**Background**

A vehicle plant builds much of its own handling equipment. It needs a six-axis industrial robot arm to move parts between fixtures and to train its maintenance staff. Its fitters will build, repair and re-teach the arm themselves, so they want to reach every joint without sending it away. The plant will build 10 a year.

**Goals**

- Carry 20 kg, gripper included, at a radius of 1,650 mm from the shoulder axis to the tool face. The load's centre lies up to 50 mm in front of that face, on its centre line.
- Turn at 90°/s or more in base, shoulder and elbow, and at 180°/s or more in the wrist.
- Swing through at least 280° about the base.
- Return to a taught point within ±0.3 mm.
- Hold its load when power fails, and know its position after a year unplugged.
- Let a failed drive be changed in place within one shift.

**Constraints**

- The tool face is ISO 9409-1-50-4-M6.
- The fixed part, plugs included, stands within 900 × 900 mm. The floor is concrete, 200 mm thick, and may be drilled.
- The mass without control cabinet is 350 kg at most.
- If control fails at full speed with 20 kg on, base, shoulder and elbow must be stopped mechanically. Parts that are then renewed are acceptable.
- The cabinet exists. It has six 220 V servo drives and 5 A at 24 V for brakes.
- The arm works indoors at 5 to 40 °C, in dust and oil mist, and is not washed down.
- Materials and bought parts may cost €14,000 per arm. Patterns and other special tooling may cost €5,000 in all.
- The maker is the plant's own fabrication and machining shop. It cannot cut precision gears, and two fitters assemble each arm.

---

**What the load asks of each joint**

The worst static case is the arm stretched level, with the load's centre 50 mm beyond the tool face. I estimate 26.4 kg for the lower arm, 20.5 kg for the forearm and 9.5 kg for the wrist.

- Shoulder: 9.81 × (26.4 × 0.37 + 20.5 × 0.994 + 9.5 × 1.53 + 20 × 1.685) = 769 N m.
- Elbow: 9.81 × (20.5 × 0.254 + 9.5 × 0.79 + 20 × 0.945) = 310 N m.
- Wrist pitch: 9.81 × (20 × 0.21 + 5 × 0.12) = 47 N m.

The hardest blow is a shoulder run-in on its stop: 50 kN at 108 mm, or 5.4 kN m.

**1. Anchor it instead of ballasting it**

The shoulder drive can peak at 1,960 N m. Free-standing on the largest base allowed, with a 0.45 m lever, the arm would need 1,960 / (9.81 × 0.45) = 444 kg. The limit is 350 kg. Four M16 anchors on a 350 mm square therefore go through foot and floor plate into the concrete. The run-in pulls each with about 5,400 / (2 × 0.35) = 7.7 kN, and they are rated at 20 kN.

The 25 mm floor plate is 760 mm square. It gives the foot a steel seat and two dowels, so a pedestal that was lifted off returns to its place.

**2. Plate links, with castings only at the wrist**

Cast links would need a pattern each, and ten arms a year cannot repay those within €5,000. Pedestal and shoulder bracket are laser-cut S235, welded and then machined. The two long links are routed from plate, the forearm of 6061 and the lower arm of the stronger 7075.

The wrist housings are the exception. Milled from solid, the first would start as a block of 133 × 125 × 106 mm, or 4.8 kg. Two small sand patterns serve both housings.

**3. Buy the gearing together with the main bearings**

The shop cannot cut precision gears. Planetary gearheads are cheaper, but need separate main bearings, and 3 arcminutes of play would be 1.4 mm at 1,650 mm. Axes 1 to 3 use cycloidal reducers, whose own bearings carry the links.

| Axis | Motor | Ratio | Rated torque | Speed |
|---|---|---|---|---|
| 1 | 2 kW | 121 | 690 N m | 120°/s |
| 2 | 2 kW | 141 | 780 N m | 100°/s |
| 3 | 1 kW | 164 | 410 N m | 130°/s |
| 4 | 400 W | 100 | 52 N m | 250°/s |
| 5 | frameless | 100 | 48 N m | 210°/s |
| 6 | frameless | 50 | 21 N m | 360°/s |

A 750 W motor 3 would give 310 N m, all that the stretched elbow needs. The 1 kW motor has the same flange and speed and gives about 410 N m (310 × 1,000 / 750); its reducer is rated at 412. It could peak at three times that, about 1,230 N m, so servo drive 3 is set to 930 N m at most, for which reducer and stop are chosen.

**4. Carry each link from one side, and box it in the middle**

A fork at each joint would need a second bearing and two aligned bores. With one-sided joints, eight M12 screws hold the lower arm at either end.

The price is sideways bending. The lower arm's 144 × 30 mm plate alone has a second moment of 0.32 million mm⁴. Two 20 mm walls and a 5 mm deck raise it to about 3.8 million, nearly twelve times as much. Screws and dowels join them, so nothing has to be straightened after welding. The box ends short of the joints, where covers and output screws need room.

The forearm is a 28 mm plate, boxed the same way by two rails and a 4 mm deck.

**5. Springs to give the shoulder some margin**

769 N m against 780 is too close. Two tension springs of 4 mm wire run from a lug 170 mm above the shoulder to a point 636 mm up the arm. From upright to level they stretch to 226 mm beyond their free length. At 0.89 N/mm each (61 turns, 36 mm mean diameter), on a 164 mm lever, they give 2 × 201 N × 0.164 m = 66 N m. That leaves about 703 N m for the drive.

**6. An offset wrist, with its first motor set back**

A wrist with all axes through one point, driven from behind, needs nested shafts and bevel gears. Two hollow T-shaped modules need neither, and their cables run through the middle. The cost is the 140 mm offset, which lengthens the load's lever on axis 4 from 156 to 210 mm.

Motor 4 at the wrist would add 1.45 kg × 9.81 × 0.4875 m = 7 N m to the elbow's load, and on the joint's axis it would block the cables. It sits 487.5 mm back instead, and drives a hollow strain-wave unit by a 9 mm toothed belt, one to one.

**7. Stops that crush**

Buffers of soft aluminium on axes 1 to 3 take an estimated 275, 325 and 144 J in 10, 9 and 6.7 mm, and are then renewed. Of the elbow's 144 J, about 3.5 J come from the larger rotor of a 1 kW motor (0.5 × 0.00005 kg m² × (372 rad/s)²). Axis 4 has a steel finger that bends. Axes 5 and 6 have no stops.

**8. Cables and an open pedestal**

A closed pedestal would be stiffer, but would shut in motor 1 and bar the cables' way out. The back stays open. Motor 1 must drop 75 mm to clear its gear, and has 81 mm above the foot. To drop and come out at the back, it needs the cables and their clamp out of the way.

Two floor cables plug into a box at the front. Conduits go round axes 1 and 2, and a connector on the forearm separates the wrist's wiring.

**Making**

- Welded steel: laser-cut with stock to spare where seats follow. Seats, bores and dowel holes are machined after welding.
- Aluminium links: routed plate. Both pilots of the lower arm are cut in one set-up, and the drilling jig is located by them.
- Adapters, hubs, shafts and tool flange: turned; the shafts' bearing journals are then ground.
- Wrist housings: A356, sand-cast, then milled from four sides.
- Caps and cable bushes: PA12 printed from powder, as 20 and 40 a year do not pay for a mould.
- Elbow stop ring, spacer and forearm: their pin holes are reamed together, and the three stay a set.
- Bought: motors, reducers, brakes, bearings, belt, seals, connectors and fasteners.

**Assembly**

1. Set the floor plate and pedestal, anchor both and fit the connector box.
2. Lower motor 1 on its adapter into the pedestal, then reducer 1. Add stop, turntable and shoulder bracket.
3. Fit reducer 2, its adapter and motor 2.
4. Build the lower arm on the bench and screw it on. Do the same with the forearm.
5. Build each wrist module from reducer to encoder board, and plug it on its hub.
6. Hang the springs, lay the cables, grease the joints, close the covers and zero the axes with gauge pin and blade.

**Check against the brief**

The model that follows still lacks the second brake that axis 4 needs, and may not be released for building until it has it.

- Radius: met. 740 + 735 + √(140² + 106²) = 1,651 mm.
- 20 kg: to be tested. By estimate the elbow has margin; it needs 310 of its 410 N m when stretched. The shoulder needs 703 of 780 and the wrist 47 of 52, under a tenth to spare, so the links must be weighed and both sums redone before release.
- Speeds: met by the drive ratings; the slowest are 100°/s (axis 2, 90 asked) and 210°/s (axis 5, 180 asked).
- Base swing: met, 320° for 280°.
- ±0.3 mm: to be tested. One arcminute of play in axis 1 alone would be ±0.24 mm; what the other axes add is still to be summed.
- Holding at power failure: missed if the belt breaks. All six axes have brakes, whose holding is to be tested, but axis 4's acts through the belt, so a broken belt frees the wrist. The hollow unit's input therefore needs a brake of its own, dropped by a switch that senses the break. Its seat at the deck, its wiring, and a higher belt cover with room for it and the cables' loop have to be worked out. At about 0.3 kg it costs the elbow another 2 N m and the shoulder 4.
- Position memory: met by calculation. 17 Ah at 0.3 mA lasts about six years.
- Drive change in one shift: to be tested. Motors 5 and 6 are glued in, so their modules are exchanged whole, and a spare of each must be kept. The brakes of axes 2 to 4 come off with their motors, so the links must be propped first.
- Tool face: met, with four M6 on a 50 mm circle, 63 mm spigot, 31.5 mm recess and 6 mm pin hole.
- Floor space: met, 803 × 760 mm of 900 × 900 with plugs.
- Floor: to be checked. The anchors are set 125 mm deep in 200 mm; their approval must allow so thin a slab, or others be chosen.
- Mass: met, about 284 kg of 350.
- Mechanical stops: to be tested. In a base run-in the lower arm's root may see 210 to 235 MPa, close to the yield of 6061. Its plate is therefore of 7075-T6, which yields at about 460 MPa. The elbow's stop counts on servo drive 3 keeping to 930 N m when control fails, which has to be checked. At 1,230 N m motor 3 would add about 300 N m × 6.7 / 97 = 21 J to the blow. The shoulder reducer's bearing takes most of the 50 kN, which its maker's limit must allow.
- Cabinet: to be checked, as servo drives 1 and 2 must take the 2 kW motors, at 7.5 A, drive 3 the 1 kW motor, at about 6.4 A, and drives 5 and 6 the wrist's own encoders. The 24 V supply is enough; the brakes draw 3.3 A of 5 A, or 3.7 A with a second one on axis 4.
- Dust, oil mist and 5 to 40 °C: to be tested. The reducers are sealed, but the pedestal is open, so motor 1 and its plugs need a protection class that suits oil mist.
- Cost: not costed. Plate links, bought reducers and only two patterns serve it, but the parts must be priced against €14,000 and the tooling against €5,000.
- Own shop and two fitters: to be tried. The floor plate alone weighs 113 kg, so they need a hoist. The encoder boards, drawn only in outline, need a circuit and an outside maker.

The main weakness is stiffness. Stretched out, the tool may give about 21 mm per kN sideways, with a first vibration near 6 Hz. Both are estimates to be tested, and moves will need gentle ramps.

design.py (build123d, millimetres) builds the pieces and their assembly, and ends with product, the parts list, where each made piece names the folder of its shop programs. Its other words: bodies: what moves as one, the first standing still; joins: how the copies of a body hold; joints: a tree, each at 0 in the pose drawn; couples: gears, screws, belts and cables; springs: their two ends; cables: drawn only; order: each copy with the way it comes from, and how far; show: about six seconds of the product at work; stands: false if it is held, hung or bolted down; mounted: what a wall, door or bench holds; yearly: how many are made in a year; spec: the ratings, loads, sizes and flows of such a product; drives: what moves each axis; tools: tool points with their payload; tolerances: datums, sizes and fits that matter, by piece. Part 1 of 4:

FILE: design.py
"""Six-axis arm, 20 kg at 1,650 mm: plate-built links, cycloidal main axes, an offset wrist of two T-shaped modules."""
import math
from collections import namedtuple
from functools import cache

from build123d import *


# ---------------------------------------------------------------- axes and pose
SHOULDER_Z = 682  # axis 2 above the floor
ARM_L = 740  # axis 2 to axis 3
FOREARM_L = 735  # axis 3 to axis 4
WRIST_L = 140  # axis 4 to axis 6, along axis 5
TOOL_L = 106  # axis 5 to the tool face
POSE_TURN, POSE_LEAN, POSE_RISE, POSE_ROLL = 8, 26.5, 6, 9
BASE_RANGE, ARM_RANGE, ELBOW_RANGE = 160, 90, (-70, 130)
OVERRUN = 1  # degrees from the end of a range to its buffer

# The stops of axes 1 to 3 have buffers of soft aluminium, which crush in a run-in with 20 kg at full speed and are then renewed:
#   axis 1 takes 275 J in 10 mm, at 17 to 39 kN; axis 2 325 J in 9 mm, at 28 to 50 kN; axis 3 144 J in 6.7 mm, at 17 to 27 kN
BUFFER_D, BUFFER_L, BUFFER_HOLE, BUFFER_SPIGOT_L = 14, 22, 7, 4  # axes 1 and 3
PAD_L, PAD_T = 20, 8  # axis 2

# Zero of the axes: a gauge pin through reamed holes (1 to 3; axis 2 leans back for it), a blade in two notches (4 to 6)
MASTER_D, MASTER_DEPTH, MASTER_LEAN = 7, 7, 22
MARK_W, MARK_DEPTH, MARK_L = 2, 1.5, 4

# ---------------------------------------------------------------- threads and fits
PITCH = {3: 0.5, 4: 0.7, 5: 0.8, 6: 1, 8: 1.25, 10: 1.5, 12: 1.75, 16: 2}
CLEAR = {3: 3.4, 4: 4.5, 5: 5.5, 6: 6.6, 8: 9, 10: 11, 12: 13.5, 16: 17.5}
HEAD = {3: 5.5, 4: 7, 5: 8.5, 6: 10, 8: 13, 10: 16, 12: 18, 16: 24}
COUNTERBORE = {3: 6.5, 4: 8, 5: 9.5, 6: 11, 8: 14, 12: 20}
KEY = {3: 2.5, 4: 3, 5: 4, 6: 5, 8: 6, 10: 8, 12: 10, 16: 14}
SUNK_HEAD = 2.24  # ISO 10642 head, in diameters
HEAD_SINK = 0.2  # how far such a head lies under a round face, or one that must stay clear
LEAD_IN = 0.5
PLAY, WIDE_PLAY = 0.04, 0.1  # taken off a spigot; the wide ones sit in milled bores
PILOT_PLAY = 0.025  # the h7 pilots of motors and cycloidal reducers, which centre the input gears
BOND = 0.05  # room for the retaining compound round the stops' hardened pins
MILLED = WIDE_PLAY - PLAY  # added to a milled bore whose spigot is a bought part's

# ---------------------------------------------------------------- bought drives
Motor = namedtuple("Motor", "side flange body cap_d cap_l pcd m pilot pilot_h shaft shaft_l key")
LARGE = Motor(130, 14, 155, 86, 55, 145, 8, 110, 5, 22, 55, 6)  # axes 1 and 2
MEDIUM = Motor(80, 9, 120, 76, 22, 90, 5, 70, 3, 19, 35, 6)  # axis 3
SMALL = Motor(60, 8, 82, 56, 20, 70, 5, 50, 3, 14, 30, 5)  # axis 4
Plug = namedtuple("Plug", "d socket_d along seat reach")  # round elbow plugs of the large motors
POWER_PLUG, ENCODER_PLUG = Plug(38, 30, 110, 65, 168), Plug(28, 20, 180, 43, 134)
SOCKET_H = 18
CAP_RIB_D, CAP_RIB_L, CAP_RIB_ANGLE = 14, 36, 30  # on the large motors' encoder caps

# Cycloidal reducers: output face at z = 0; the flange lies from -front to -back.
Cycloid = namedtuple("Cycloid", "od front_d rear_d carrier length front back pcd m motor_at sleeve")
BASE_RV = Cycloid(222, 188, 170, 160, 84, 30, 54, 206, 8, 135, 35)
SHOULDER_RV = Cycloid(189, 160, 160, 136, 74, 30, 50, 175, 8, 135, 35)
ELBOW_RV = Cycloid(159, 130, 130, 110, 65, 25, 43, 147, 6, 93, 30)
CASE_N = 16  # screws round each case
OUT_N, OUT_PCD, OUT_M, OUT_GRIP, OUT_PILOT, OUT_PILOT_H = 8, 90, 12, 14, 50, 4
DOWEL_D, DOWEL_L = 8, 16
RING_CORD, RING_SQUEEZED = 2, 1.6  # O-rings of the grease rooms
OUT_RECESS = OUT_PILOT_H + RING_SQUEEZED  # an O-ring lies under the pilot
CARRIER_BORE, DRAIN_M = 22, 6  # grease goes in at the motor's side, through the reducer, and out by a plug in the link

# Hollow strain-wave units: the flange's seat at z = 0, the output above it, the input below.
Wave = namedtuple("Wave", "od flange pcd body depth out_z in_z bore out_d out_pcd out_n out_m in_d in_pcd hub dowel_pcd")
WAVE_20 = Wave(90, 8, 84, 74, 25.5, 19, 31.5, 21, 62, 46, 8, 4, 34, 27.5, 90, 46)
WAVE_17 = Wave(80, 7, 74, 64, 28.5, 20, 35.5, 19, 54, 40, 12, 3, 32, 25.5, 78, 48)
WAVE_N, WAVE_PILOT, WAVE_INPUT_N = 12, 32, 6

# ---------------------------------------------------------------- floor plate and pedestal
FLOOR_SIDE, FLOOR_T, FLOOR_X = 760, 25, 55
FOOT_L, FOOT_W, FOOT_T, FOOT_X, FOOT_BOLTS = 400, 410, 19, 65, 350
FOOT_PAD, FOOT_RELIEF = 60, 3  # it stands on its four corners
FOOT_DOWELS, FOOT_DOWEL_OUT, BIG_DOWEL_D, BIG_DOWEL_L = [(-156, -156), (156, 156)], 9, 12, 24
# The second dowel stands in a slot that points at the first, along the foot's diagonal
FOOT_DOWEL_DEPTH, FOOT_SLOT_W, FOOT_SLOT_TRAVEL, FOOT_SLOT = FOOT_DOWEL_OUT + 1.5, BIG_DOWEL_D + MILLED, 2, Pos(*FOOT_DOWELS[1]) * Rot(0, 0, 45)
CLAMP_X, CLAMP_Y, CLAMP_D = 170, 15, 25  # strain relief of all cables that move with axis 1
FOOT_Z = FLOOR_T + FOOT_T
TOP_SIDE, TOP_T, TOP_Z, TOP_BORE, TOP_EDGE = 280, 19, 400, 186, 2
TOP_HOLE, TOP_HOLE_M = (-60, -122), 6
WALL_T, WALL_OUT, WALL_BACK = 20, 135, 125
WALL_H = TOP_Z - TOP_T - FOOT_Z
BAY_LOW, BAY_HIGH, BAY_FRONT = 85, 350, -85  # the round-ended opening in each side
BAY_POST, BAY_CORNER = 45, 20  # a rear post closes it on one side; the other stays open for the motor's plugs and the harness
WAY_D, WAY_BORE, WAY_Z = 60, 52, 95  # cable way through the front wall
BOX_T, BOX_D, BOX_W, BOX_LOW, BOX_HIGH, BOX_R, BOX_FLANGE = 3, 88, 152, 50, 198, 12, 26
BOX_SCREWS = [(y, z) for y in (-92, 92) for z in (85, 163)]
Coupler = namedtuple("Coupler", "length hood gland y z")  # heavy-duty connectors, sizes 10B and 6B
POWER_COUPLER, SIGNAL_COUPLER = Coupler(93, 76, 36, -42, 138), Coupler(80, 56, 26, 35, 103)
COUPLER_W, COUPLER_H, COUPLER_FLANGE, COUPLER_SCREWS = 43, 29, 4, 32
INSERT_WINDOW = (35, 33, 3)  # width, how much shorter than the housing, corner radius
BATTERY_Z, BATTERY_EARS = 160, 84

# ---------------------------------------------------------------- axis 1 and turntable
BASE_OUT_Z = 470
BASE_RING_D = 228
WEB_FRONT, WEB_BACK, GREASE_D, SHAFT_WAY, SEAL_W = 100, 112, 100, 44, 7  # inside the motor adapters
LARGE_SEAL, MEDIUM_SEAL, MEDIUM_SEAL_W = 52, 72, 10
BASE_GREASE_AT, SHOULDER_GREASE_AT, TABLE_DRAIN = 122, 83, (0, 14)  # nipples and drain
BASE_GREASE_ANGLE, BASE_RISER_R, BASE_RISER_D, GREASE_WAY = 67.5, 42, 7, 5
TABLE_LOW, TABLE_PLATE, TABLE_Z = 452, 474, 498
TABLE_R, TABLE_SKIRT, TABLE_HALF, TABLE_Y, TABLE_CORNER = 107, 96, 118, (-78, 72), 12
TABLE_MASTER = (-104, 62)
BASE_DOG_ANGLE, BASE_DOG_T, BASE_DOG_ROOT = 31, 20, [(114, 20), (98, 15)]
STOP_R, STOP_T, STOP_SCREWS, STOP_BUFFER_Z = 116, 20, 64, 63
STOP_FOOT, STOP_SHOULDER, STOP_NOSE = (84, 36), (44, 52), (20, 72)  # widths and heights
HOLDER_T, HOLDER_BEND, HOLDER_Y, HOLDER_W, HOLDER_LOW, HOLDER_Z, HOLDER_REACH, HOLDER_SCREW_Z = 4, 5, 35, 48, 476, 552, 64, 486
CONDUIT_D, CLIP_SCREW = 30, 25
# A wider conduit takes all cables round axis 1. Motor 2's leave it at a tee on the turntable, and are clamped before they hang to their plugs
TRUNK_D, TEE_X, TEE_Y, TEE_L, TEE_WALL, TEE_SCREW, TEE_WINDOW = 36, -146, 48, 56, 3, 28, (26, 20)
TEE_R = TRUNK_D / 2 + TEE_WALL
LEAD_CLAMP_D, LEAD_CLAMP_AT, LEAD_CLAMP_TILT = 17, (-42, 489), 30

# ---------------------------------------------------------------- shoulder bracket
# The links are drawn flat: x along the link, z along the joint's axis toward the motors.
SOLE_HALF, SOLE_Y, SOLE_T = 116, (-76, 28), 12
SOLE_SCREWS = [(x, 15) for x in (-103, -57, 57, 103)] + [(x, -63) for x in (-72, 0, 72)]
SOLE_DOWELS, SOLE_DOWEL_D, SOLE_DOWEL_L, SOLE_DOWEL_OUT = [(-100, -16), (100, -16)], 10, 20, 8
ARCH_R, ARCH_FACE, ARCH_T, ARCH_SEAT_D, ARCH_SEAT = 96, 8, 18, 190, 1
ARCH_BORE = SHOULDER_RV.front_d + MILLED
ARCH_DROP = SHOULDER_Z - TABLE_Z - SOLE_T
RIM_T, RIM_W, RIM_FOOT = 10, 24, 44
LUG_W, LUG_H, EAR_R, LUG_EYE, LUG_MASTER = 60, 148, 15, 170, 136
ADAPTER_D, ADAPTER_ROUND, ADAPTER_CORNER = 190, 90, 166
ARCH_STOP_T, ARCH_STOP_X = 10, (55, 104)

# ---------------------------------------------------------------- lower arm
ARM_W, ARM_T, ARM_IN = 144, 30, -5
ARM_OUT = ARM_IN - ARM_T
ARM_MID, ARM_PILOT = ARM_L / 2, OUT_PILOT + MILLED
ARM_GRIP, ARM_COUNTERBORE, OUT_WASHER = 12, 25, (24, 13, 2.5)  # hardened washers keep the output screws' heads out of the aluminium
DISC_D, DISC_T, DISC_PCD, DISC_PLAY = 128, 3, 114, 0.6
SIDE_T, SIDE_H, SIDE_FLAT, SIDE_SLOPE, SIDE_ROW = 20, 48, 480, 40, 65
SIDE_Y = (ARM_W - SIDE_T) / 2
SIDE_END_SCREW = 112  # holds a wall's tip down
SIDE_SCREWS = [SIDE_END_SCREW, *[ARM_MID + 70 * k for k in range(-3, 4)], ARM_L - SIDE_END_SCREW]
CROSS_X, CROSS_T, CROSS_SCREWS, CROSS_HEIGHTS, CROSS_WAY = (147, ARM_L - 147), 12, 36, (19, 36), 36
LID_T, LID_SLOPE_L, LID_NOTCH, LID_NOTCH_END = 2, 72, 50, 14
ARM_CLIP_X, ARM_TIE_X = 195, 618  # the harness is held at both ends of the channel
LID_SCREWS = [ARM_MID + 154 * k for k in (-1.5, -0.5, 0.5, 1.5)]
# Under the cover, a deck in the walls' rebates closes the channel to a box. Dowels through deck, walls and plate, reamed through one jig, keep its seams from slipping
ARM_DECK_L, ARM_DECK_T, ARM_DECK_ROW, ARM_DECK_PLAY, SIDE_LIP = 476, 5, 59, 0.5, 2
LEDGE_H = SIDE_H - ARM_DECK_T
ARM_DECK_SCREWS = [ARM_MID + 52 * k for k in range(-4, 5)]
SIDE_DOWELS, SIDE_DOWEL_L = (ARM_MID - 182, ARM_MID + 182), 60
# The dog lies on the arm's face, 3 mm clear of the bracket, as the arm is of the stops. Its dowel stands where the lines of both blows cross
DOG_T, DOG_CORNER, DOG_NOSE, DOG_SCREWS = 10, 4, 18, [(97, -22), (97, 22)]
DOG_IN, DOG_OUT, DOG_ANGLE = 93, 123, 32  # the faces of its buffers
DOG_R = (DOG_IN + DOG_OUT) / 2
DOG_DOWEL_X, DOG_DOWEL_D, DOG_DOWEL_L = DOG_R / math.cos(math.radians(DOG_ANGLE)), 16, ARM_T + DOG_T

# ---------------------------------------------------------------- balance springs
ANCHOR_X, ANCHOR_L, ANCHOR_W, ANCHOR_SCREWS = 636, 30, 45, 26
ANCHOR_DOWEL_X, ANCHOR_DOWEL_L, ANCHOR_DOWEL_OUT = 642, 30, 9  # under the buffers, it takes their blow
EYE_SEAT = ARCH_FACE + ARCH_T
EYE_Z = EYE_SEAT + 9  # a washer and half a ball
YOKE_T, YOKE_NOSE, YOKE_BAR, YOKE_END, YOKE_W, YOKE_NOSE_W = 15, 26, 48, 76, 70, 22
SPRING_OD, SPRING_WIRE, SPRING_PITCH = 40, 4, 46
SPRING_START = 58
YOKE_SLOT, PIN_D, PIN_HOLE = 6, 10, 10.2  # each loop hangs on a shoulder screw across a slot of its yoke
PIN_X = SPRING_START + SPRING_WIRE + PIN_D / 2
SPRING_FREE = 316
LOWER_EYE = Vector(0, LUG_EYE, EYE_Z)
UPPER_EYE = Vector(0, ANCHOR_X, EYE_Z).rotate(Axis.Z, POSE_LEAN)
EYE_SPAN = (UPPER_EYE - LOWER_EYE).length
SPRING_L = EYE_SPAN - 2 * SPRING_START

# ---------------------------------------------------------------- forearm
FORE_IN, FORE_T, FORE_ELBOW_R, FORE_R, FORE_TAPER = 60, 28, 84, 54, 280
FORE_OUT = FORE_IN + FORE_T
FORE_EDGE_Z = 78  # the screws in its edges
FORE_POCKET_X, FORE_POCKET_W, FORE_FLOOR = (395, 620), 60, 10  # it is lightened only where it is boxed
FORE_MASTER = (62, -68)
FORE_WRIST_SEAT, PITCH_Z = WAVE_20.body + MILLED, FORE_IN + WAVE_20.flange
FORE_WAY_X, FORE_WAY_D, FORE_WAY_BORE = 430, 24, 18
# The spacer is a cup whose neck passes through the plate, so that its bores alone centre reducer, seal and motor
SPACER_SPIGOT, SPACER_SPIGOT_H, SPACER_WEB, SPACER_NECK, SPACER_SHORT = 134, 8, 6, 78, 0.2
SPACER_RECESS, FORE_NECK_WAY = SPACER_SPIGOT_H + 0.5, SPACER_NECK + 0.6
ELBOW_GREASE_X, COUPLER_WAY = -53, 18  # a well in the plate lets the grease gun reach the nipple
# Both dogs of axis 3 stand on one ring, which is centred on the reducer. The screws' friction and four dowels lead its torque into spacer and forearm;
# the dowels' holes are reamed through ring, spacer and forearm at once, which are screwed together for it and stay a set
ELBOW_DOG_T, ELBOW_DOG_R, ELBOW_DOG_BORE, ELBOW_DOWEL_ANGLES, ELBOW_DOWEL_L = 15, 85, ELBOW_RV.front_d + MILLED, (-22.5, 22.5, 90, 157.5), 70
ELBOW_DOWEL_WAY = 8.4  # ISO 273 fine: dowels and reamer pass clear through the reducer's flange, which its pilot alone centres
ELBOW_DOG_Z = ARM_IN + ELBOW_RV.front - ELBOW_DOG_T
ELBOW_BUFFER_R, ELBOW_FLANK, ELBOW_DOG_BACK = 97, (86, 107), [(107, 54), (80, 72), (28, 79)]  # the dogs meet buffers on the spring anchor
TIE_X, TIE_D = (125, 230), 24
INLINE_X, INLINE_CLIP_X, INLINE_L = 236, 292, 132  # the wrist's in-line connector
BELT_PITCH, BELT_TEETH, BELT_W, BELT_Z, PULLEY_TEETH = 5, 225, 9, 102, 30  # HTD 5M
BELT_C = BELT_PITCH * (BELT_TEETH - PULLEY_TEETH) / 2
PULLEY_OD, PULLEY_GROOVE, PULLEY_DEPTH, PULLEY_W, PULLEY_SINK = 46.6, 3.2, 2.2, 13, 5
PULLEY_FLANGE_D, PULLEY_FLANGE_T = 51, 1.5
MOTOR_X = FOREARM_L - BELT_C
PULLEY_ROOM = (46, 38, 2.5)  # under the motor pulley's hub
RAIL_X, RAIL_Y, RAIL_W, RAIL_H, RAIL_SCREWS = (204, 718), 42, 12, 22, (245, 302)
SLIDE_X, SLIDE_T, SLIDE_SCREWS, SLIDE_TRAVEL = (205, 298), 8, (219, 282), 8
SLIDE_Z = FORE_OUT + RAIL_H
JACK_X, JACK_BAR, JACK_H = 318, 12, 5
HOOD_T, HOOD_START, HOOD_LOW, HOOD_TOP, HOOD_SCREWS = 2, 306, 70, 138, (358, 540, 722)
# Under the cover, plate, rails and a deck are screwed into a box round the belt, with the cables outside it
DECK_T, DECK_START, DECK_WAY_X, DECK_GUARD_WAY, DECK_TIE_X, DECK_TIE_D = 4, 334, 436, 24, 520, 10
DECK_SCREWS = [342 + 61 * k for k in range(7)]
DECK_TOP = SLIDE_Z + DECK_T

# ---------------------------------------------------------------- wrist modules: z along the axis, the branch toward -x
Module = namedtuple("Module", "wave neck_r step end branch")
ROLL_MODULE, HAND_MODULE = Module(WAVE_20, 50, -41, -75, 72), Module(WAVE_17, 44, -39, -66, 64)
BODY_R, BRANCH_R, BLEND_R, STEP_L, SEAM_Z, SEAM_TILT = 53, 50, 5, 14, 50, 9
RIB_N, RIB_PITCH, RIB_W, RIB_DEPTH = 9, 8, 4, 2.5
HUB_T, HUB_GAP, RADIAL_N, GUARD_D, GUARD_BORE = 11, 1, 16, 19, 16
HUB_DOWEL_D, HUB_DOWEL_L = 3, 20  # through each hub, it clocks both the reducer's output and the next piece
HUB_DOWEL_OUT = (HUB_DOWEL_L - HUB_T) / 2
BAND_D, BAND_T, BAND_W = 98, 3, 10
HUB_PIN_R, HUB_PIN_D, HUB_PIN_L, HUB_PIN_OUT = 40, 5, 14, 4.5  # stop pin of axis 4
HUB_PIN_HOLE = HUB_PIN_D + BOND
# The stop of axis 4 is a tapered finger of ductile steel whose foot is sunk in the forearm. It bears the drive's peak (2.7 kN) elastically;
# in a run-in with 20 kg at full speed it takes 22 J by bending 5 mm at 4.4 kN, and is then renewed
FINGER_IN, FINGER_TAPER, FINGER_ROOT, FINGER_TIP_W, FINGER_ROOT_W, FINGER_T = 37.5, 43, 64, 7, 14.5, 6
WRIST_STOP_L, WRIST_STOP_W, WRIST_STOP_H, WRIST_STOP_SINK, WRIST_STOP_CORNER, WRIST_STOP_PITCH = 36, 32, 10, 6, 4.5, 18
COLLAR_BORE, COLLAR_L, COLLAR_NOTCH = WAVE_20.od + 1, WAVE_20.out_z - HUB_GAP, (22, 7)
CAP_TOP, CAP_WALL, CAP_EDGE, CAP_PCD, CAP_SEAT, CAP_ANGLES = 125, 3, 6, 96, 85, (54, -54, 126, -126)
# Inside the modules
STATOR_D, STATOR_Z, STATOR_L, SHAFT_D, SHAFT_BORE, SHAFT_CUP, SHAFT_TOP, SHAFT_FLAT = 70, 6, 10, 40, 34, 44, 66, 19
STATOR_BORE, STATOR_LEDGE = STATOR_D + 0.05, 1.5
SHIELD_D, SHIELD_Z, SHIELD_T, SHIELD_PCD, SHIELD_ANGLES = 86, 28, 10, 79, (62, -62, 140, -140)
SHIELD_TOP = SHIELD_Z + SHIELD_T
BEARING_D, BEARING_W, JOURNAL_D = 52, 7, SHAFT_D + 0.01  # ground to k5
BEARING_FLOAT = 0.5  # of the outer ring, each way; the reducer locates the shaft
BEARING_Z = SHIELD_TOP - BEARING_FLOAT - BEARING_W
ROTOR_OVER, SLEEVE_D, SLEEVE_BORE = 2, 43, SHAFT_D + WIDE_PLAY
SLEEVE_Z = STATOR_Z + STATOR_L + ROTOR_OVER
BRAKE_D, BRAKE_L, BRAKE_PCD, BRAKE_HUB_L, BRAKE_SOCKET_ANGLE, BRAKE_SOCKET_H = 72, 18, 65, 23, 155, 5
SHIELD_EARTH_ANGLE = 120
DUCT_X, DUCT_Z, DUCT_W, DUCT_L, INLET_D = -44, 6, 12, 26, 30
LEAD_W, LEAD_DEPTH, LEAD_WAY = 14, 7, (27, 35)
POST_L, POST_ANGLES, BOARD_X, BOARD_W, BOARD_T, BOARD_CORNER = 30, (35, -35), (13, 43), 56, 1.6, 4
BOARD_Z, BOARD_SOCKET_X = SHIELD_TOP + POST_L, 38
MAGNET_D, MAGNET_T, MAGNET_TRACKS = 56, 5, (52.15, 44.95)  # master and nonius track, of 64 and 63 pole pairs
SENSOR_H, SENSOR_GAP = 0.9, 0.4  # the ring is glued on to a gauge of that gap
MAGNET_Z = BOARD_Z - SENSOR_H - SENSOR_GAP - MAGNET_T
PITCH_GUARD_L, ROLL_GUARD_L = 74, 159
BUSH_D, BUSH_HEAD, BUSH_L, BUSH_BORE, BUSH_PLAY = 22, 3, 8, 13.5, 0.2
# The wrist is wired with loose fine cores in greased sleeves. Before each hollow shaft they lie in a free loop, and a grip in the next duct ends the twist
SLEEVED_D, PITCH_LOOP, ROLL_LOOP, DUCT_BEND = 4, (17, 270, 131), (14.5, 225, 114), 15  # a loop's bend radius, wrap and height
GRIP_Z, GRIP_T, GRIP_SQUEEZE = 19, 8, 0.8
FLANGE_RING, FLANGE_HOLLOW, FLANGE_WEB = 100, 40, 16
FLANGE_BOSS, FLANGE_PCD, FLANGE_RECESS, FLANGE_PIN = 63, 50, 31.5, 6  # ISO 9409-1-50-4-M6

# ---------------------------------------------------------------- frames
UP, DOWN = (Align.CENTER, Align.CENTER, Align.MIN), (Align.CENTER, Align.CENTER, Align.MAX)
FLIP = Rot(180, 0, 0)
TABLE = Rot(0, 0, 180 + POSE_TURN)
SHOULDER = TABLE * Pos(0, 0, SHOULDER_Z) * Rot(90, 0, 0)
ARM = SHOULDER * Rot(0, 0, 90 + POSE_LEAN)
FOREARM = ARM * Pos(ARM_L, 0, 0) * Rot(0, 0, POSE_RISE - 90 - POSE_LEAN)
FRONT = Location(Plane(origin=(-WALL_OUT, 0, 0), x_dir=(0, -1, 0), z_dir=(-1, 0, 0)))  # on the pedestal's front wall
BASE_DRIVE = Pos(0, 0, BASE_OUT_Z) * Rot(0, 0, -90)
SHOULDER_DRIVE = SHOULDER * Pos(0, 0, ARM_IN) * FLIP
ELBOW_DRIVE = FOREARM * Pos(0, 0, ARM_IN) * FLIP
OUTPUTS = [TABLE * Pos(0, 0, BASE_OUT_Z), ARM * Pos(0, 0, ARM_IN) * FLIP, ARM * Pos(ARM_L, 0, ARM_IN) * FLIP]
MOTORS = [BASE_DRIVE * Pos(0, 0, -BASE_RV.motor_at) * Rot(0, 0, 90), SHOULDER_DRIVE * Pos(0, 0, -SHOULDER_RV.motor_at),
          ELBOW_DRIVE * Pos(0, 0, -ELBOW_RV.motor_at) * Rot(0, 0, 180), FOREARM * Pos(MOTOR_X, 0, SLIDE_Z + SLIDE_T) * Rot(0, 180, 0)]
PITCH_DRIVE = FOREARM * Pos(FOREARM_L, 0, PITCH_Z) * FLIP
ROLL = FOREARM * Location(Plane(origin=(FOREARM_L, 0, PITCH_Z - WAVE_20.out_z - ROLL_MODULE.branch), x_dir=(0, 0, -1), z_dir=(-1, 0, 0)))
HAND = ROLL * Pos(0, 0, -WRIST_L) * Rot(0, 0, POSE_ROLL) * Location(Plane(origin=(0, 0, 0), x_dir=(0, 0, -1), z_dir=(0, -1, 0)))
SPRING_LINE = SHOULDER * Location(Plane(origin=LOWER_EYE, x_dir=UPPER_EYE - LOWER_EYE, z_dir=(0, 0, 1)))
YOKES = [SPRING_LINE, SPRING_LINE * Pos(EYE_SPAN, 0, 0) * Rot(0, 0, 180)]
EYE_SEATS = [SHOULDER * Pos(0, LUG_EYE, EYE_SEAT), ARM * Pos(ANCHOR_X, 0, EYE_SEAT)]
ARM_CLIP, ARM_TIE = Pos(ARM_CLIP_X, 0, ARM_OUT) * FLIP * Rot(0, 0, 90), Pos(ARM_TIE_X, 0, ARM_OUT) * FLIP
# Earth screws, with x along the wire
PEDESTAL_EARTH, ARM_EARTH, FOREARM_EARTH = Pos(55, 75) * Rot(0, 0, 90), Pos(648, 34, ARM_OUT) * FLIP * Rot(0, 0, 180), Pos(365, 0, FORE_OUT)
SHIELD_EARTH = Rot(0, 0, SHIELD_EARTH_ANGLE) * Pos(SHIELD_PCD / 2, 0, SHIELD_TOP) * Rot(0, 0, -90)
STOP = Rot(0, 0, BASE_DOG_ANGLE) * Pos(STOP_R + STOP_T / 2, 0, TOP_Z)
CLAMP = Pos(CLAMP_X, CLAMP_Y, FOOT_Z) * Rot(0, 0, -90)


def seat_z(module):
    """Where a module's reducer bears on its housing."""
    return module.end - HUB_GAP + module.wave.out_z


ROLL_DRIVE, HAND_DRIVE = ROLL * Pos(0, 0, seat_z(ROLL_MODULE)) * FLIP, HAND * Pos(0, 0, seat_z(HAND_MODULE)) * FLIP
HUBS = [PITCH_DRIVE * Pos(0, 0, WAVE_20.out_z), ROLL_DRIVE * Pos(0, 0, WAVE_20.out_z) * Rot(0, 0, -POSE_ROLL - 90), HAND_DRIVE * Pos(0, 0, WAVE_17.out_z)]


# ================================================================ shared features
def ring(pcd, n, z=0, start=0):
    """n places on a bolt circle."""
    return [Rot(0, 0, start + 360 * k / n) * Pos(pcd / 2, 0, z) for k in range(n)]


def at_angles(pcd, angles, z=0):
    return [Rot(0, 0, a) * Pos(pcd / 2, 0, z) for a in angles]


def radial(r, z, angles):
    """Places on a round face, with z pointing outward."""
    return [Rot(0, 0, a) * Pos(r, 0, z) * Rot(0, 90, 0) for a in angles]


def case_ring(rv, z=0):
    return ring(rv.pcd, CASE_N, z, 180 / CASE_N)


def radial_ring(r, z):
    return radial(r, z, [360 * (k + 0.5) / RADIAL_N for k in range(RADIAL_N)])


def within(frame, places):
    return [frame * p for p in places]


def flipped(places):
    return [p * FLIP for p in places]


def turned(*points):
    """The solid that an outline of (radius, z) points sweeps about z."""
    with BuildPart() as solid:
        with BuildSketch(Plane.XZ):
            Polygon(*points, align=None)
        revolve(axis=Axis.Z)
    return solid.part


def drilled(d, depth, tip=0.18):
    """A blind hole, ending in the drill's point, which is tip diameters long."""
    return turned((0, 0), (d / 2, 0), (d / 2, -depth), (0, -depth - tip * d))


def tapped(m, depth):
    """A blind thread at its major diameter, with the core hole three pitches deeper."""
    core, floor = (m - PITCH[m]) / 2, depth + 3 * PITCH[m]
    return turned((0, 0), (m / 2, 0), (m / 2, -depth), (core, -depth), (core, -floor), (0, -floor - 0.36 * core))


def seat(d, depth):
    """A bore with a lead-in."""
    return turned((0, 0), (d / 2 + LEAD_IN, 0), (d / 2, -LEAD_IN), (d / 2, -depth), (0, -depth))


def sunk(m, depth, below=0.0):
    """Clearance hole and countersink for an ISO 10642 screw whose head lies below the face."""
    top = SUNK_HEAD * m / 2 + below
    return turned((0, 1), (top + 1, 1), (CLEAR[m] / 2, CLEAR[m] / 2 - top), (CLEAR[m] / 2, -depth), (0, -depth))


def output_face(pilot, depth, grip, counterbore, drain=(0, 0)):
    """What a link needs to take a cycloidal output at z = 0: pilot, dowel hole, counterbored screw ring and drain, up to z = depth."""
    with BuildPart() as cuts:
        with Locations(FLIP):
            add(seat(pilot, OUT_RECESS))
        with Locations(*flipped(ring(OUT_PCD, 1, 0, 180 / OUT_N))):
            add(drilled(DOWEL_D, DOWEL_L / 2 + 1.5))
        with Locations(*ring(OUT_PCD, OUT_N, depth)):
            Cylinder(CLEAR[OUT_M] / 2, depth, align=DOWN)
            Cylinder(counterbore / 2, depth - grip, align=DOWN)
        with Locations(drain):
            Cylinder(DRAIN_M / 2, depth, align=UP)
    return cuts.part


def make_stop_buffer():  # its spigot is glued into the piece that it stands on
    r, spigot, c = BUFFER_D / 2, (BUFFER_HOLE - WIDE_PLAY) / 2, LEAD_IN
    return turned((0, -BUFFER_SPIGOT_L), (spigot - c, -BUFFER_SPIGOT_L), (spigot, c - BUFFER_SPIGOT_L), (spigot, 0), (r, 0), (r, BUFFER_L), (0, BUFFER_L))


# ================================================================ floor plate and pedestal
def make_floor_plate():
    with BuildPart() as plate:
        with BuildSketch():
            with Locations((FLOOR_X, 0)):
                RectangleRounded(FLOOR_SIDE, FLOOR_SIDE, 10)
        extrude(amount=FLOOR_T)
        with Locations((FOOT_X, 0, FLOOR_T)):
            with GridLocations(FOOT_BOLTS, FOOT_BOLTS, 2, 2):
                Hole(CLEAR[16] / 2)
            with Locations(*FOOT_DOWELS):
                add(drilled(BIG_DOWEL_D, BIG_DOWEL_L - FOOT_DOWEL_OUT), mode=Mode.SUBTRACT)
    return plate.part


def make_pedestal_foot():
    with BuildPart() as foot:
        with BuildSketch():
            RectangleRounded(FOOT_L, FOOT_W, 15)
            with GridLocations(FOOT_BOLTS, FOOT_BOLTS, 2, 2):
                Circle(CLEAR[16] / 2, mode=Mode.SUBTRACT)
        extrude(amount=FOOT_T)
        Box(FOOT_L - 2 * FOOT_PAD, FOOT_W, FOOT_RELIEF, align=UP, mode=Mode.SUBTRACT)
        Box(FOOT_L, FOOT_W - 2 * FOOT_PAD, FOOT_RELIEF, align=UP, mode=Mode.SUBTRACT)
        with Locations(Pos(*FOOT_DOWELS[0]) * FLIP):
            add(drilled(BIG_DOWEL_D, FOOT_DOWEL_DEPTH), mode=Mode.SUBTRACT)
        with BuildSketch():
            with Locations(FOOT_SLOT):
                SlotCenterToCenter(FOOT_SLOT_TRAVEL, FOOT_SLOT_W)
        extrude(amount=FOOT_DOWEL_DEPTH, mode=Mode.SUBTRACT)
        with Locations(Pos(-FOOT_X, 0, -FLOOR_T) * CLAMP * Pos(CLIP_SCREW, 0)):
            Hole(6 / 2)
    return foot.part


def make_pedestal_front():
    with BuildPart() as wall:
        with BuildSketch():
            with Locations((0, FOOT_Z + WALL_H / 2)):
                Rectangle(2 * WALL_OUT, WALL_H)
            with Locations((0, WAY_Z)):
                Circle(WAY_D / 2, mode=Mode.SUBTRACT)
        extrude(amount=-WALL_T)
        with Locations(*BOX_SCREWS, PEDESTAL_EARTH):
            Hole(5 / 2)
        with Locations((0, BATTERY_Z)), GridLocations(BATTERY_EARS, 0, 2, 1):
            Hole(4 / 2)
    return wall.part


def pedestal_side(post):
    front, bay = WALL_T - WALL_OUT, BAY_HIGH - BAY_LOW
    with BuildPart() as wall:
        with BuildSketch() as outline:
            with Locations((front, FOOT_Z)):
                Rectangle(WALL_BACK - front, WALL_H, align=Align.MIN)
            with Locations((BAY_FRONT + bay, BAY_LOW + bay / 2)):
                SlotOverall(2 * bay, bay, mode=Mode.SUBTRACT)
            if post:
                with Locations((WALL_BACK - post, FOOT_Z)):
                    Rectangle(post, WALL_H, align=Align.MIN)
                fillet(outline.face().inner_wires()[0].vertices().group_by(Axis.X)[-1], BAY_CORNER)
        extrude(amount=WALL_T)
    return wall.part


def make_pedestal_side():
    return pedestal_side(0)


def make_pedestal_closed_side():
    return pedestal_side(BAY_POST)


def make_pedestal_top():
    with BuildPart() as top:
        with BuildSketch() as outline:
            Rectangle(TOP_SIDE, TOP_SIDE)
            chamfer(outline.vertices().group_by(Axis.X)[-1], 10)
        extrude(amount=-TOP_T)
        chamfer(top.edges().group_by(Axis.Z)[-1], TOP_EDGE)  # the conduit slides over it
        with Locations(TOP_HOLE):
            add(tapped(TOP_HOLE_M, 10), mode=Mode.SUBTRACT)
        add(seat(TOP_BORE, TOP_T), mode=Mode.SUBTRACT)
        with Locations(*case_ring(BASE_RV)):
            Hole(BASE_RV.m / 2)
        with Locations(Pos(0, 0, -TOP_Z) * STOP):
            add(drilled(BIG_DOWEL_D, BIG_DOWEL_L / 2), mode=Mode.SUBTRACT)
            with GridLocations(0, STOP_SCREWS, 1, 2):
                Hole(10 / 2)
        with Locations(Rot(0, 0, 180) * Pos(*TABLE_MASTER)):
            Hole(MASTER_D / 2)
    return top.part


def box_outline(inset=0):
    """The connector box from the side: x out from the wall, y up."""
    with BuildSketch() as outline:
        with Locations((0, BOX_LOW + inset)):
            Rectangle(BOX_D - inset, BOX_HIGH - BOX_LOW - 2 * inset, align=Align.MIN)
        fillet(outline.vertices().group_by(Axis.X)[-1], BOX_R - inset)
    return outline.sketch


def coupler_place(coupler):
    return Pos(-coupler.y, coupler.z, BOX_D)


def coupler_screws(coupler, z=0):
    return [Pos(x * COUPLER_SCREWS / 2, y * (coupler.length - 10) / 2, z) for x in (-1, 1) for y in (-1, 1)]


def make_box_wrap():
    with BuildPart() as wrap:
        extrude(Plane.ZY * (box_outline() - box_outline(BOX_T)), amount=BOX_W / 2 - BOX_T, both=True)
        for coupler in (POWER_COUPLER, SIGNAL_COUPLER):
            with BuildSketch(Plane(coupler_place(coupler))):
                RectangleRounded(INSERT_WINDOW[0], coupler.length - INSERT_WINDOW[1], INSERT_WINDOW[2])
            extrude(amount=-BOX_T, mode=Mode.SUBTRACT)
            with Locations(*within(coupler_place(coupler), coupler_screws(coupler))):
                Hole(CLEAR[4] / 2, BOX_T)
    return wrap.part


def make_box_side():
    middle, x = (BOX_LOW + BOX_HIGH) / 2, BOX_W / 2 - BOX_T
    with BuildPart() as side:
        with BuildSketch(Plane.XZ) as angle:
            Polygon((x, BOX_D), (x, 0), (x + BOX_T + BOX_FLANGE, 0), (x + BOX_T + BOX_FLANGE, BOX_T), (x + BOX_T, BOX_T), (x + BOX_T, BOX_D), align=None)
            fillet(angle.vertices().sort_by_distance((x, 0, 0))[0], 2 * BOX_T)
            fillet(angle.vertices().sort_by_distance((x + BOX_T, BOX_T, 0))[0], BOX_T)
        extrude(amount=(BOX_HIGH - BOX_LOW) / 2, both=True)
        fillet(side.edges().filter_by(Axis.X).group_by(Axis.Z)[-1], BOX_R)
        with Locations(*[(y, z - middle, BOX_T) for y, z in BOX_SCREWS if y > 0]):
            Hole(CLEAR[5] / 2)
    return side.part


# ================================================================ axis 1
def motor_seat(motor, motor_at):
    """Pilot and screw holes for a motor whose flange bears at z = -motor_at."""
    with BuildPart() as cuts:
        with Locations(Pos(0, 0, -motor_at) * FLIP):
            add(seat(motor.pilot, motor.pilot_h + 0.5))
            with Locations(*ring(motor.pcd, 4, 0, 45)):
                add(tapped(motor.m, 2 * motor.m + 2.5))
    return cuts.part


def adapter_bore(rv):
    """The inside of a large motor adapter, from the motor to the reducer: shaft way, seal seat, grease room, spigot bore."""
    r, s, c = rv.rear_d / 2, LARGE_SEAL / 2, LEAD_IN
    return [(SHAFT_WAY / 2, -rv.motor_at), (SHAFT_WAY / 2, -WEB_FRONT - SEAL_W), (s, -WEB_FRONT - SEAL_W), (s, -WEB_FRONT - c), (s + c, -WEB_FRONT), (GREASE_D / 2, -WEB_FRONT),
            (GREASE_D / 2, -rv.length - 2), (r, -rv.length - 2), (r, -rv.back - 2 * c), (r + 2 * c, -rv.back)]


BASE_GREASE = radial(ADAPTER_CORNER / 2, -BASE_GREASE_AT, [BASE_GREASE_ANGLE])[0]  # well under the pedestal's top, toward its open back
SHOULDER_GREASE = radial(ADAPTER_D / 2, -SHOULDER_GREASE_AT, [180])[0]


def make_base_adapter():
    rv, under, r, c = BASE_RV, TOP_Z - BASE_OUT_Z, (TOP_BORE - WIDE_PLAY) / 2, 1
    with BuildPart() as adapter:
        add(turned(*adapter_bore(rv), (BASE_RING_D / 2 - c, -rv.back), (BASE_RING_D / 2, -rv.back - c), (BASE_RING_D / 2, under), (r, under),
                   (r, -WEB_BACK + c), (r - c, -WEB_BACK), (ADAPTER_CORNER / 2, -WEB_BACK), (ADAPTER_CORNER / 2, -rv.motor_at)))
        add(motor_seat(LARGE, rv.motor_at), mode=Mode.SUBTRACT)
        with Locations(*case_ring(rv)):
            Hole(CLEAR[rv.m] / 2)
        with Locations(BASE_GREASE):
            add(tapped(6, 10), mode=Mode.SUBTRACT)
            add(drilled(GREASE_WAY, ADAPTER_CORNER / 2 - BASE_RISER_R), mode=Mode.SUBTRACT)
        with Locations(*at_angles(2 * BASE_RISER_R, [BASE_GREASE_ANGLE], -WEB_FRONT)):  # up into the grease room, outside the seal
            add(drilled(BASE_RISER_D, BASE_GREASE_AT - WEB_FRONT + 3), mode=Mode.SUBTRACT)
    return adapter.part


STOP_BUFFERS = [Pos(0, s * STOP_NOSE[0] / 2, STOP_BUFFER_Z) * Rot(-90 * s, 0, 0) for s in (-1, 1)]


def make_base_stop():  # its dowel takes the blow, and its screws keep it from tipping
    with BuildPart() as block:
        with BuildSketch(Plane.YZ) as outline:
            for width, height in (STOP_FOOT, STOP_SHOULDER, STOP_NOSE):
                Rectangle(width, height, align=(Align.CENTER, Align.MIN))
            fillet([v for v in outline.vertices() if abs(v.Y - STOP_SHOULDER[1]) < 0.01], 3)
        extrude(amount=STOP_T / 2, both=True)
        with Locations((0, 0, STOP_FOOT[1])), GridLocations(0, STOP_SCREWS, 1, 2):
            Hole(CLEAR[10] / 2)
        with Locations(FLIP):
            add(drilled(BIG_DOWEL_D, BIG_DOWEL_L / 2 + 1.5), mode=Mode.SUBTRACT)
        with Locations(STOP_BUFFERS[0]):
            Hole(BUFFER_HOLE / 2)
    return block.part


HOLDER_SCREWS = [Pos(-TABLE_HALF, HOLDER_Y + y, HOLDER_SCREW_Z) * Rot(0, -90, 0) for y in (-13, 13)]
LEAD_CLAMP_SCREW = Pos(-TABLE_HALF, *LEAD_CLAMP_AT) * Rot(0, -90, 0) * Rot(0, 0, 180 - LEAD_CLAMP_TILT)


def make_turntable():
    with BuildPart() as table:
        with BuildSketch(Plane.XY.offset(TABLE_PLATE)) as outline:
            with Locations((0, sum(TABLE_Y) / 2)):
                Rectangle(2 * TABLE_HALF, TABLE_Y[1] - TABLE_Y[0])
            chamfer(outline.vertices().group_by(Axis.Y)[-1], TABLE_CORNER)
            fillet(outline.vertices().group_by(Axis.Y)[0], 3)
            Circle(TABLE_R)
            fillet([v for v in outline.vertices() if abs(math.hypot(v.X, v.Y) - TABLE_R) < 0.01], TABLE_CORNER)
        extrude(amount=TABLE_Z - TABLE_PLATE)
        with BuildSketch(Plane.XY.offset(TABLE_LOW)):
            Circle(TABLE_R)
        extrude(amount=TABLE_PLATE - TABLE_LOW)
        with Locations((0, 0, BASE_OUT_Z)):
            Cylinder(TABLE_SKIRT, BASE_OUT_Z - TABLE_LOW, align=DOWN, mode=Mode.SUBTRACT)
            add(output_face(OUT_PILOT, TABLE_Z - BASE_OUT_Z, OUT_GRIP, COUNTERBORE[OUT_M], TABLE_DRAIN), mode=Mode.SUBTRACT)
        with Locations(*[(x, y, TABLE_Z) for x, y in SOLE_SCREWS]):
            add(tapped(10, 15.5), mode=Mode.SUBTRACT)
        with Locations(*[(x, y, TABLE_Z) for x, y in SOLE_DOWELS]):
            add(drilled(SOLE_DOWEL_D, SOLE_DOWEL_L - SOLE_DOWEL_OUT), mode=Mode.SUBTRACT)
        with Locations((*TABLE_MASTER, TABLE_Z)):
            Hole(MASTER_D / 2)
        with Locations(*HOLDER_SCREWS, LEAD_CLAMP_SCREW):
            add(tapped(6, 11), mode=Mode.SUBTRACT)
    return table.part


def make_base_dog():  # welded to the turntable's skirt and under its corner; each flank meets its buffer square
    flank = STOP_NOSE[0] / 2 + BUFFER_L
    half = [Vector(p).rotate(Axis.Z, BASE_RANGE + OVERRUN - 180) for p in ((STOP_R + STOP_T, flank), (BASE_DOG_ROOT[0][0], flank), *BASE_DOG_ROOT)]
    with BuildPart() as dog:
        with BuildSketch():
            Polygon(*[(p.X, -p.Y) for p in half], *half[::-1], align=None)
            Circle(TABLE_R, mode=Mode.SUBTRACT)
        extrude(amount=BASE_DOG_T)
    return dog.part


def make_conduit_bracket():
    x, t, low = -TABLE_HALF, HOLDER_T, HOLDER_LOW
    with BuildPart() as bracket:
        with BuildSketch(Plane.XZ.offset(-HOLDER_Y)) as angle:
            Polygon((x, low), (x, HOLDER_Z), (x - HOLDER_REACH, HOLDER_Z), (x - HOLDER_REACH, HOLDER_Z - t), (x - t, HOLDER_Z - t), (x - t, low), align=None)
            fillet(angle.vertices().sort_by_distance((x, HOLDER_Z, 0))[0], HOLDER_BEND + t)
            fillet(angle.vertices().sort_by_distance((x - t, HOLDER_Z - t, 0))[0], HOLDER_BEND)
        extrude(amount=HOLDER_W / 2, both=True)
        with Locations(*HOLDER_SCREWS):
            Hole(CLEAR[6] / 2, t)
        with Locations((TEE_X, TEE_Y - TEE_SCREW, HOLDER_Z)):
            Hole(CLEAR[6] / 2)
    return bracket.part


# ================================================================ axis 2
def make_bracket_sole():
    with BuildPart() as sole:
        with BuildSketch():
            with Locations((0, sum(SOLE_Y) / 2)):
                RectangleRounded(2 * SOLE_HALF, SOLE_Y[1] - SOLE_Y[0], 4)
        extrude(amount=SOLE_T)
        with Locations(*SOLE_SCREWS, TABLE_DRAIN):
            Hole(CLEAR[10] / 2)
        with Locations(*[Pos(x, y) * FLIP for x, y in SOLE_DOWELS]):
            add(drilled(SOLE_DOWEL_D, SOLE_DOWEL_OUT + 1), mode=Mode.SUBTRACT)
    return sole.part


def arch(r):
    with BuildSketch() as outline:
        Circle(r)
        Rectangle(2 * r, ARCH_DROP, align=(Align.CENTER, Align.MAX))
    return outline.sketch


def make_shoulder_stop():
    """Stands on the sole, against the upright's back, welded along its foot and sides only; its top is radial."""
    inner, outer = ARCH_STOP_X
    slope = math.tan(math.radians(90 - ARM_RANGE - OVERRUN - DOG_ANGLE))
    with BuildPart() as stop:
        with BuildSketch():
            Polygon((inner, -ARCH_DROP), (outer, -ARCH_DROP), (outer, outer * slope), (inner, inner * slope), align=None)
            Circle(DOG_IN, mode=Mode.SUBTRACT)
        extrude(amount=ARCH_STOP_T / 2, both=True)
    return stop.part

def make_bracket_upright():
    """One plate with the springs' lug, so that the faced back, over which the dog runs, has no seam."""
    with BuildPart() as upright:
        with BuildSketch() as outline:
            Rectangle(LUG_W, LUG_H, align=(Align.CENTER, Align.MIN))
            fillet(outline.vertices().group_by(Axis.Y)[-1], 4)
            Rectangle(2 * EAR_R, LUG_EYE, align=(Align.CENTER, Align.MIN))
            with Locations((0, LUG_EYE)):
                Circle(EAR_R)
            fillet([v for v in outline.vertices() if abs(v.Y - LUG_H) < 0.01 and abs(v.X) < EAR_R + 1], 4)
            add(arch(ARCH_R + RIM_T))
        extrude(amount=ARCH_T)
        with Locations((0, 0, ARCH_T - ARCH_SEAT)):  # the reducer's seat
            Cylinder(ARCH_SEAT_D / 2, ARCH_SEAT, align=UP, mode=Mode.SUBTRACT)
            add(seat(ARCH_BORE, ARCH_T), mode=Mode.SUBTRACT)
        with Locations(*case_ring(SHOULDER_RV)):
            Hole(SHOULDER_RV.m / 2)
        with Locations((0, LUG_EYE)):
            Hole(8 / 2)
        with Locations((0, LUG_MASTER)):
            Hole(MASTER_D / 2)
    return upright.part


def make_bracket_rim():  # stands on the upright's front; welded round its outside, and inside along its legs, clear of the seat
    with BuildPart() as rim:
        extrude(arch(ARCH_R + RIM_T) - arch(ARCH_R), amount=RIM_FOOT)
        with BuildSketch(Plane.YZ):  # the legs widen toward the sole
            Polygon((-ARCH_DROP, RIM_FOOT), (0, RIM_W), (2 * ARCH_R, RIM_W), (2 * ARCH_R, RIM_FOOT), align=None)
        extrude(amount=2 * ARCH_R, both=True, mode=Mode.SUBTRACT)
    return rim.part


def make_shoulder_adapter():
    rv, r, c = SHOULDER_RV, ADAPTER_D / 2, 1
    with BuildPart() as adapter:
        add(turned(*adapter_bore(rv), (r - c, -rv.back), (r, -rv.back - c), (r, -ADAPTER_ROUND + c), (r - c, -ADAPTER_ROUND),
                   (ADAPTER_CORNER / 2, -ADAPTER_ROUND), (ADAPTER_CORNER / 2, -rv.motor_at)))
        with BuildSketch(Plane.XY.offset(-rv.motor_at)):  # squared to the motor's flange
            Circle(r)
            Rectangle(LARGE.side, LARGE.side, mode=Mode.SUBTRACT)
        extrude(amount=rv.motor_at - ADAPTER_ROUND, mode=Mode.SUBTRACT)
        add(motor_seat(LARGE, rv.motor_at), mode=Mode.SUBTRACT)
        with Locations(*case_ring(rv, -rv.back)):
            Hole(CLEAR[rv.m] / 2, ADAPTER_ROUND - rv.back)
        with Locations(SHOULDER_GREASE):
            add(tapped(6, 10), mode=Mode.SUBTRACT)
            Hole(5 / 2, r - GREASE_D / 2 + 3)
    return adapter.part


# ================================================================ lower arm
ARM_ENDS = [Pos(x, 0, ARM_IN) * FLIP for x in (0, ARM_L)]
DISC_SCREWS = flipped(ring(DISC_PCD, 4, 0, 22.5))
SIDE_PLACES = [Pos(ARM_MID, 0, ARM_OUT) * Rot(0, 0, a) * Pos(0, SIDE_Y, 0) for a in (0, 180)]
INNER_SCREWS = [(x, y) for x in SIDE_SCREWS for y in (-SIDE_ROW, SIDE_ROW)] + [(x, y) for x in CROSS_X for y in (-CROSS_SCREWS, CROSS_SCREWS)]
LID_PLACES = [(x, y) for x in LID_SCREWS for y in (-SIDE_ROW, SIDE_ROW)]
ARM_DECK_PLACES, SIDE_DOWEL_PLACES = ([(x, y) for x in row for y in (-ARM_DECK_ROW, ARM_DECK_ROW)] for row in (ARM_DECK_SCREWS, SIDE_DOWELS))
ANCHOR_PLACES = [(ANCHOR_X, y * ANCHOR_SCREWS / 2) for y in (-1, 1)]
ARM_MASTERS = [Rot(0, 0, -MASTER_LEAN) * Pos(LUG_MASTER, 0, ARM_IN), Pos(ARM_L, 0, ARM_IN) * Rot(0, 0, -90) * Pos(*FORE_MASTER)]
PADS = [Rot(0, 0, s * DOG_ANGLE) * Pos(DOG_R, -s * PAD_L / 2, ARM_IN + DOG_T - PAD_T) for s in (-1, 1)]


def make_lower_arm():
    with BuildPart() as arm:
        with BuildSketch(Plane.XY.offset(ARM_OUT)):
            with Locations((ARM_MID, 0)):
                SlotCenterToCenter(ARM_L, ARM_W)
        extrude(amount=ARM_T)
        with Locations(*ARM_ENDS):
            add(output_face(ARM_PILOT, ARM_T, ARM_GRIP, ARM_COUNTERBORE), mode=Mode.SUBTRACT)
        with Locations((DOG_DOWEL_X, 0)):
            Hole((DOG_DOWEL_D + BOND) / 2)
        with Locations((ANCHOR_DOWEL_X, 0, ARM_IN)):
            add(drilled(BIG_DOWEL_D + BOND, ANCHOR_DOWEL_L - ANCHOR_DOWEL_OUT, tip=0.3), mode=Mode.SUBTRACT)
        with Locations(*[(x, y, ARM_IN) for x, y in DOG_SCREWS]):
            add(tapped(6, 12), mode=Mode.SUBTRACT)
        with Locations(*[Pos(x, y, ARM_OUT) * FLIP for x, y in SIDE_DOWEL_PLACES]):
            add(drilled(DOWEL_D, SIDE_DOWEL_L - SIDE_H), mode=Mode.SUBTRACT)
        with Locations(*ARM_MASTERS):
            add(drilled(MASTER_D, MASTER_DEPTH), mode=Mode.SUBTRACT)
        with Locations((0, 0, ARM_OUT), (ARM_L, 0, ARM_OUT)):
            Cylinder((DISC_D + DISC_PLAY) / 2, DISC_T, align=UP, mode=Mode.SUBTRACT)
            with Locations(*within(Pos(0, 0, DISC_T), DISC_SCREWS)):
                add(tapped(3, 8), mode=Mode.SUBTRACT)
        with Locations(*[(x, y, ARM_IN) for x, y in INNER_SCREWS]):
            CounterBoreHole(CLEAR[5] / 2, COUNTERBORE[5] / 2, 6)
        with Locations(*[Pos(x, y, ARM_OUT) * FLIP for x, y in ANCHOR_PLACES]):
            CounterBoreHole(CLEAR[8] / 2, COUNTERBORE[8] / 2, 9)
        for place, m, depth in ((ARM_CLIP * Pos(CLIP_SCREW, 0), 6, 11), (ARM_TIE, 4, 8), (ARM_EARTH, 5, 10)):
            add(place * tapped(m, depth), mode=Mode.SUBTRACT)
    return arm.part


def channel_outline():
    """The lower arm's channel from the side, with the plate at y = 0."""
    run = SIDE_H / math.tan(math.radians(SIDE_SLOPE))
    with BuildSketch() as outline:
        Polygon((-SIDE_FLAT / 2 - run, 0), (-SIDE_FLAT / 2, -SIDE_H), (SIDE_FLAT / 2, -SIDE_H), (SIDE_FLAT / 2 + run, 0), align=None)
        fillet(outline.vertices().group_by(Axis.Y)[0], 2 * LID_T)
        Rectangle(SIDE_FLAT + 2 * run - 4, 3 * SIDE_H, mode=Mode.INTERSECT)  # no feather edges
    return outline.sketch


WALL_SCREWS = [Pos(x - ARM_MID, SIDE_T / 2, -h) * Rot(-90, 0, 0) for x in CROSS_X for h in CROSS_HEIGHTS]


def make_arm_wall():
    with BuildPart() as wall:
        extrude(Plane.XZ * channel_outline(), amount=SIDE_T / 2, both=True)
        with Locations((0, -SIDE_LIP, -LEDGE_H)):  # rebate for the deck
            Box(ARM_L, SIDE_T, ARM_DECK_T, align=DOWN, mode=Mode.SUBTRACT)
        with Locations(*[(x - ARM_MID, SIDE_ROW - SIDE_Y) for x in SIDE_SCREWS]):
            add(tapped(5, 13), mode=Mode.SUBTRACT)
        for places, row, m, depth in ((LID_SCREWS, SIDE_ROW, 4, 11), (ARM_DECK_SCREWS, ARM_DECK_ROW, 5, 13)):
            with Locations(*[Pos(x - ARM_MID, row - SIDE_Y, -LEDGE_H) * FLIP for x in places]):
                add(tapped(m, depth), mode=Mode.SUBTRACT)
        with Locations(*[(x - ARM_MID, ARM_DECK_ROW - SIDE_Y) for x in SIDE_DOWELS]):
            Hole(DOWEL_D / 2)
        with Locations(*WALL_SCREWS):
            CounterBoreHole(CLEAR[5] / 2, COUNTERBORE[5] / 2, 5.5)
    return wall.part


def make_arm_cross_member():
    half = ARM_W / 2 - SIDE_T
    with BuildPart() as member:
        with BuildSketch(Plane.YZ):
            Rectangle(2 * half, LEDGE_H, align=(Align.CENTER, Align.MAX))
            with Locations((0, -SIDE_H)):  # way for the conduit
                SlotOverall(2 * (SIDE_H - 5), CROSS_WAY, rotation=90, mode=Mode.SUBTRACT)
        extrude(amount=CROSS_T / 2, both=True)
        with GridLocations(0, 2 * CROSS_SCREWS, 1, 2):
            add(tapped(5, 13), mode=Mode.SUBTRACT)
        with Locations(*[Pos(0, s * half, -h) * Rot(-90 * s, 0, 0) for s in (-1, 1) for h in CROSS_HEIGHTS]):
            add(tapped(5, 12), mode=Mode.SUBTRACT)
    return member.part


def make_arm_deck():
    with BuildPart() as deck:
        with BuildSketch():
            with Locations((ARM_MID, 0)):
                RectangleRounded(ARM_DECK_L, ARM_W - 2 * SIDE_LIP - ARM_DECK_PLAY, 2)
        extrude(amount=ARM_DECK_T)
        with Locations(*[Pos(x, y) * FLIP for x, y in ARM_DECK_PLACES]):
            add(sunk(5, ARM_DECK_T, HEAD_SINK), mode=Mode.SUBTRACT)
        for d, places in ((CLEAR[4], LID_PLACES), (DOWEL_D, SIDE_DOWEL_PLACES)):
            with Locations(*places):
                Hole(d / 2)
    return deck.part


LID_CORNER = Vector(SIDE_FLAT / 2, -SIDE_H)
LID_TIP = LID_CORNER + Vector(LID_SLOPE_L, 0).rotate(Axis.Z, SIDE_SLOPE)
LID_NOTCHES = [Rot(0, 0, turn) * Pos(LID_TIP.X, 0, LID_TIP.Y) * Rot(0, -SIDE_SLOPE, 0) for turn in (0, 180)]
NOTCH_L = 2 * (LID_SLOPE_L - LID_NOTCH_END)


def make_arm_cover():
    corner, tip = LID_CORNER, LID_TIP
    with BuildPart() as cover:
        with BuildSketch(Plane.XZ):
            with BuildLine():
                FilletPolyline((-tip.X, tip.Y), (-corner.X, corner.Y), corner, tip, radius=2 * LID_T)
                offset(amount=LID_T, side=Side.RIGHT)
            make_face()
        extrude(amount=ARM_W / 2, both=True)
        for place in LID_NOTCHES:  # notches for the harness
            with BuildSketch(Plane(place)):
                SlotOverall(NOTCH_L, LID_NOTCH)
            extrude(amount=2 * LID_T, both=True, mode=Mode.SUBTRACT)
        with Locations(*[(x - ARM_MID, y) for x, y in LID_PLACES]):
            Hole(CLEAR[4] / 2)
    return cover.part


def make_hub_cover():
    with BuildPart() as disc:
        Cylinder(DISC_D / 2, DISC_T, align=UP)
        with Locations(*DISC_SCREWS):
            add(sunk(3, DISC_T), mode=Mode.SUBTRACT)
    return disc.part


def make_shoulder_dog():  # its flanks lie a buffer's length behind the faces that strike
    over = DOG_CORNER + 1
    half = [*[Vector(r, -PAD_L).rotate(Axis.Z, DOG_ANGLE) for r in (DOG_IN - over, DOG_OUT + over)], Vector(DOG_DOWEL_X + DOG_NOSE, DOG_NOSE / 2)]
    with BuildPart() as dog:
        with BuildSketch() as outline:
            Polygon(*[(p.X, -p.Y) for p in half], *half[::-1], align=None)
            fillet(outline.vertices(), DOG_CORNER)
        extrude(amount=DOG_T)
        with Locations((DOG_DOWEL_X, 0)):
            Hole(DOG_DOWEL_D / 2)
        with Locations(*[(x, y, DOG_T) for x, y in DOG_SCREWS]):
            add(sunk(6, DOG_T, HEAD_SINK), mode=Mode.SUBTRACT)
    return dog.part


def make_shoulder_buffer():  # glued to a flank of the dog
    with BuildPart() as pad:
        Box(DOG_OUT - DOG_IN, PAD_L, PAD_T, align=UP)
    return pad.part


# ================================================================ balance springs
ELBOW_DOG_MID = ELBOW_DOG_Z + ELBOW_DOG_T / 2
ANCHOR_BUFFERS = [Pos(ARM_L - ELBOW_BUFFER_R - ANCHOR_X, s * ANCHOR_W / 2, ELBOW_DOG_MID - EYE_SEAT) * Rot(-90 * s, 0, 0) for s in (-1, 1)]
PIN_SEATS = [Pos(PIN_X, s * (SPRING_PITCH - YOKE_SLOT) / 2, 0) * Rot(-90 * s, 0, 0) for s in (-1, 1)]
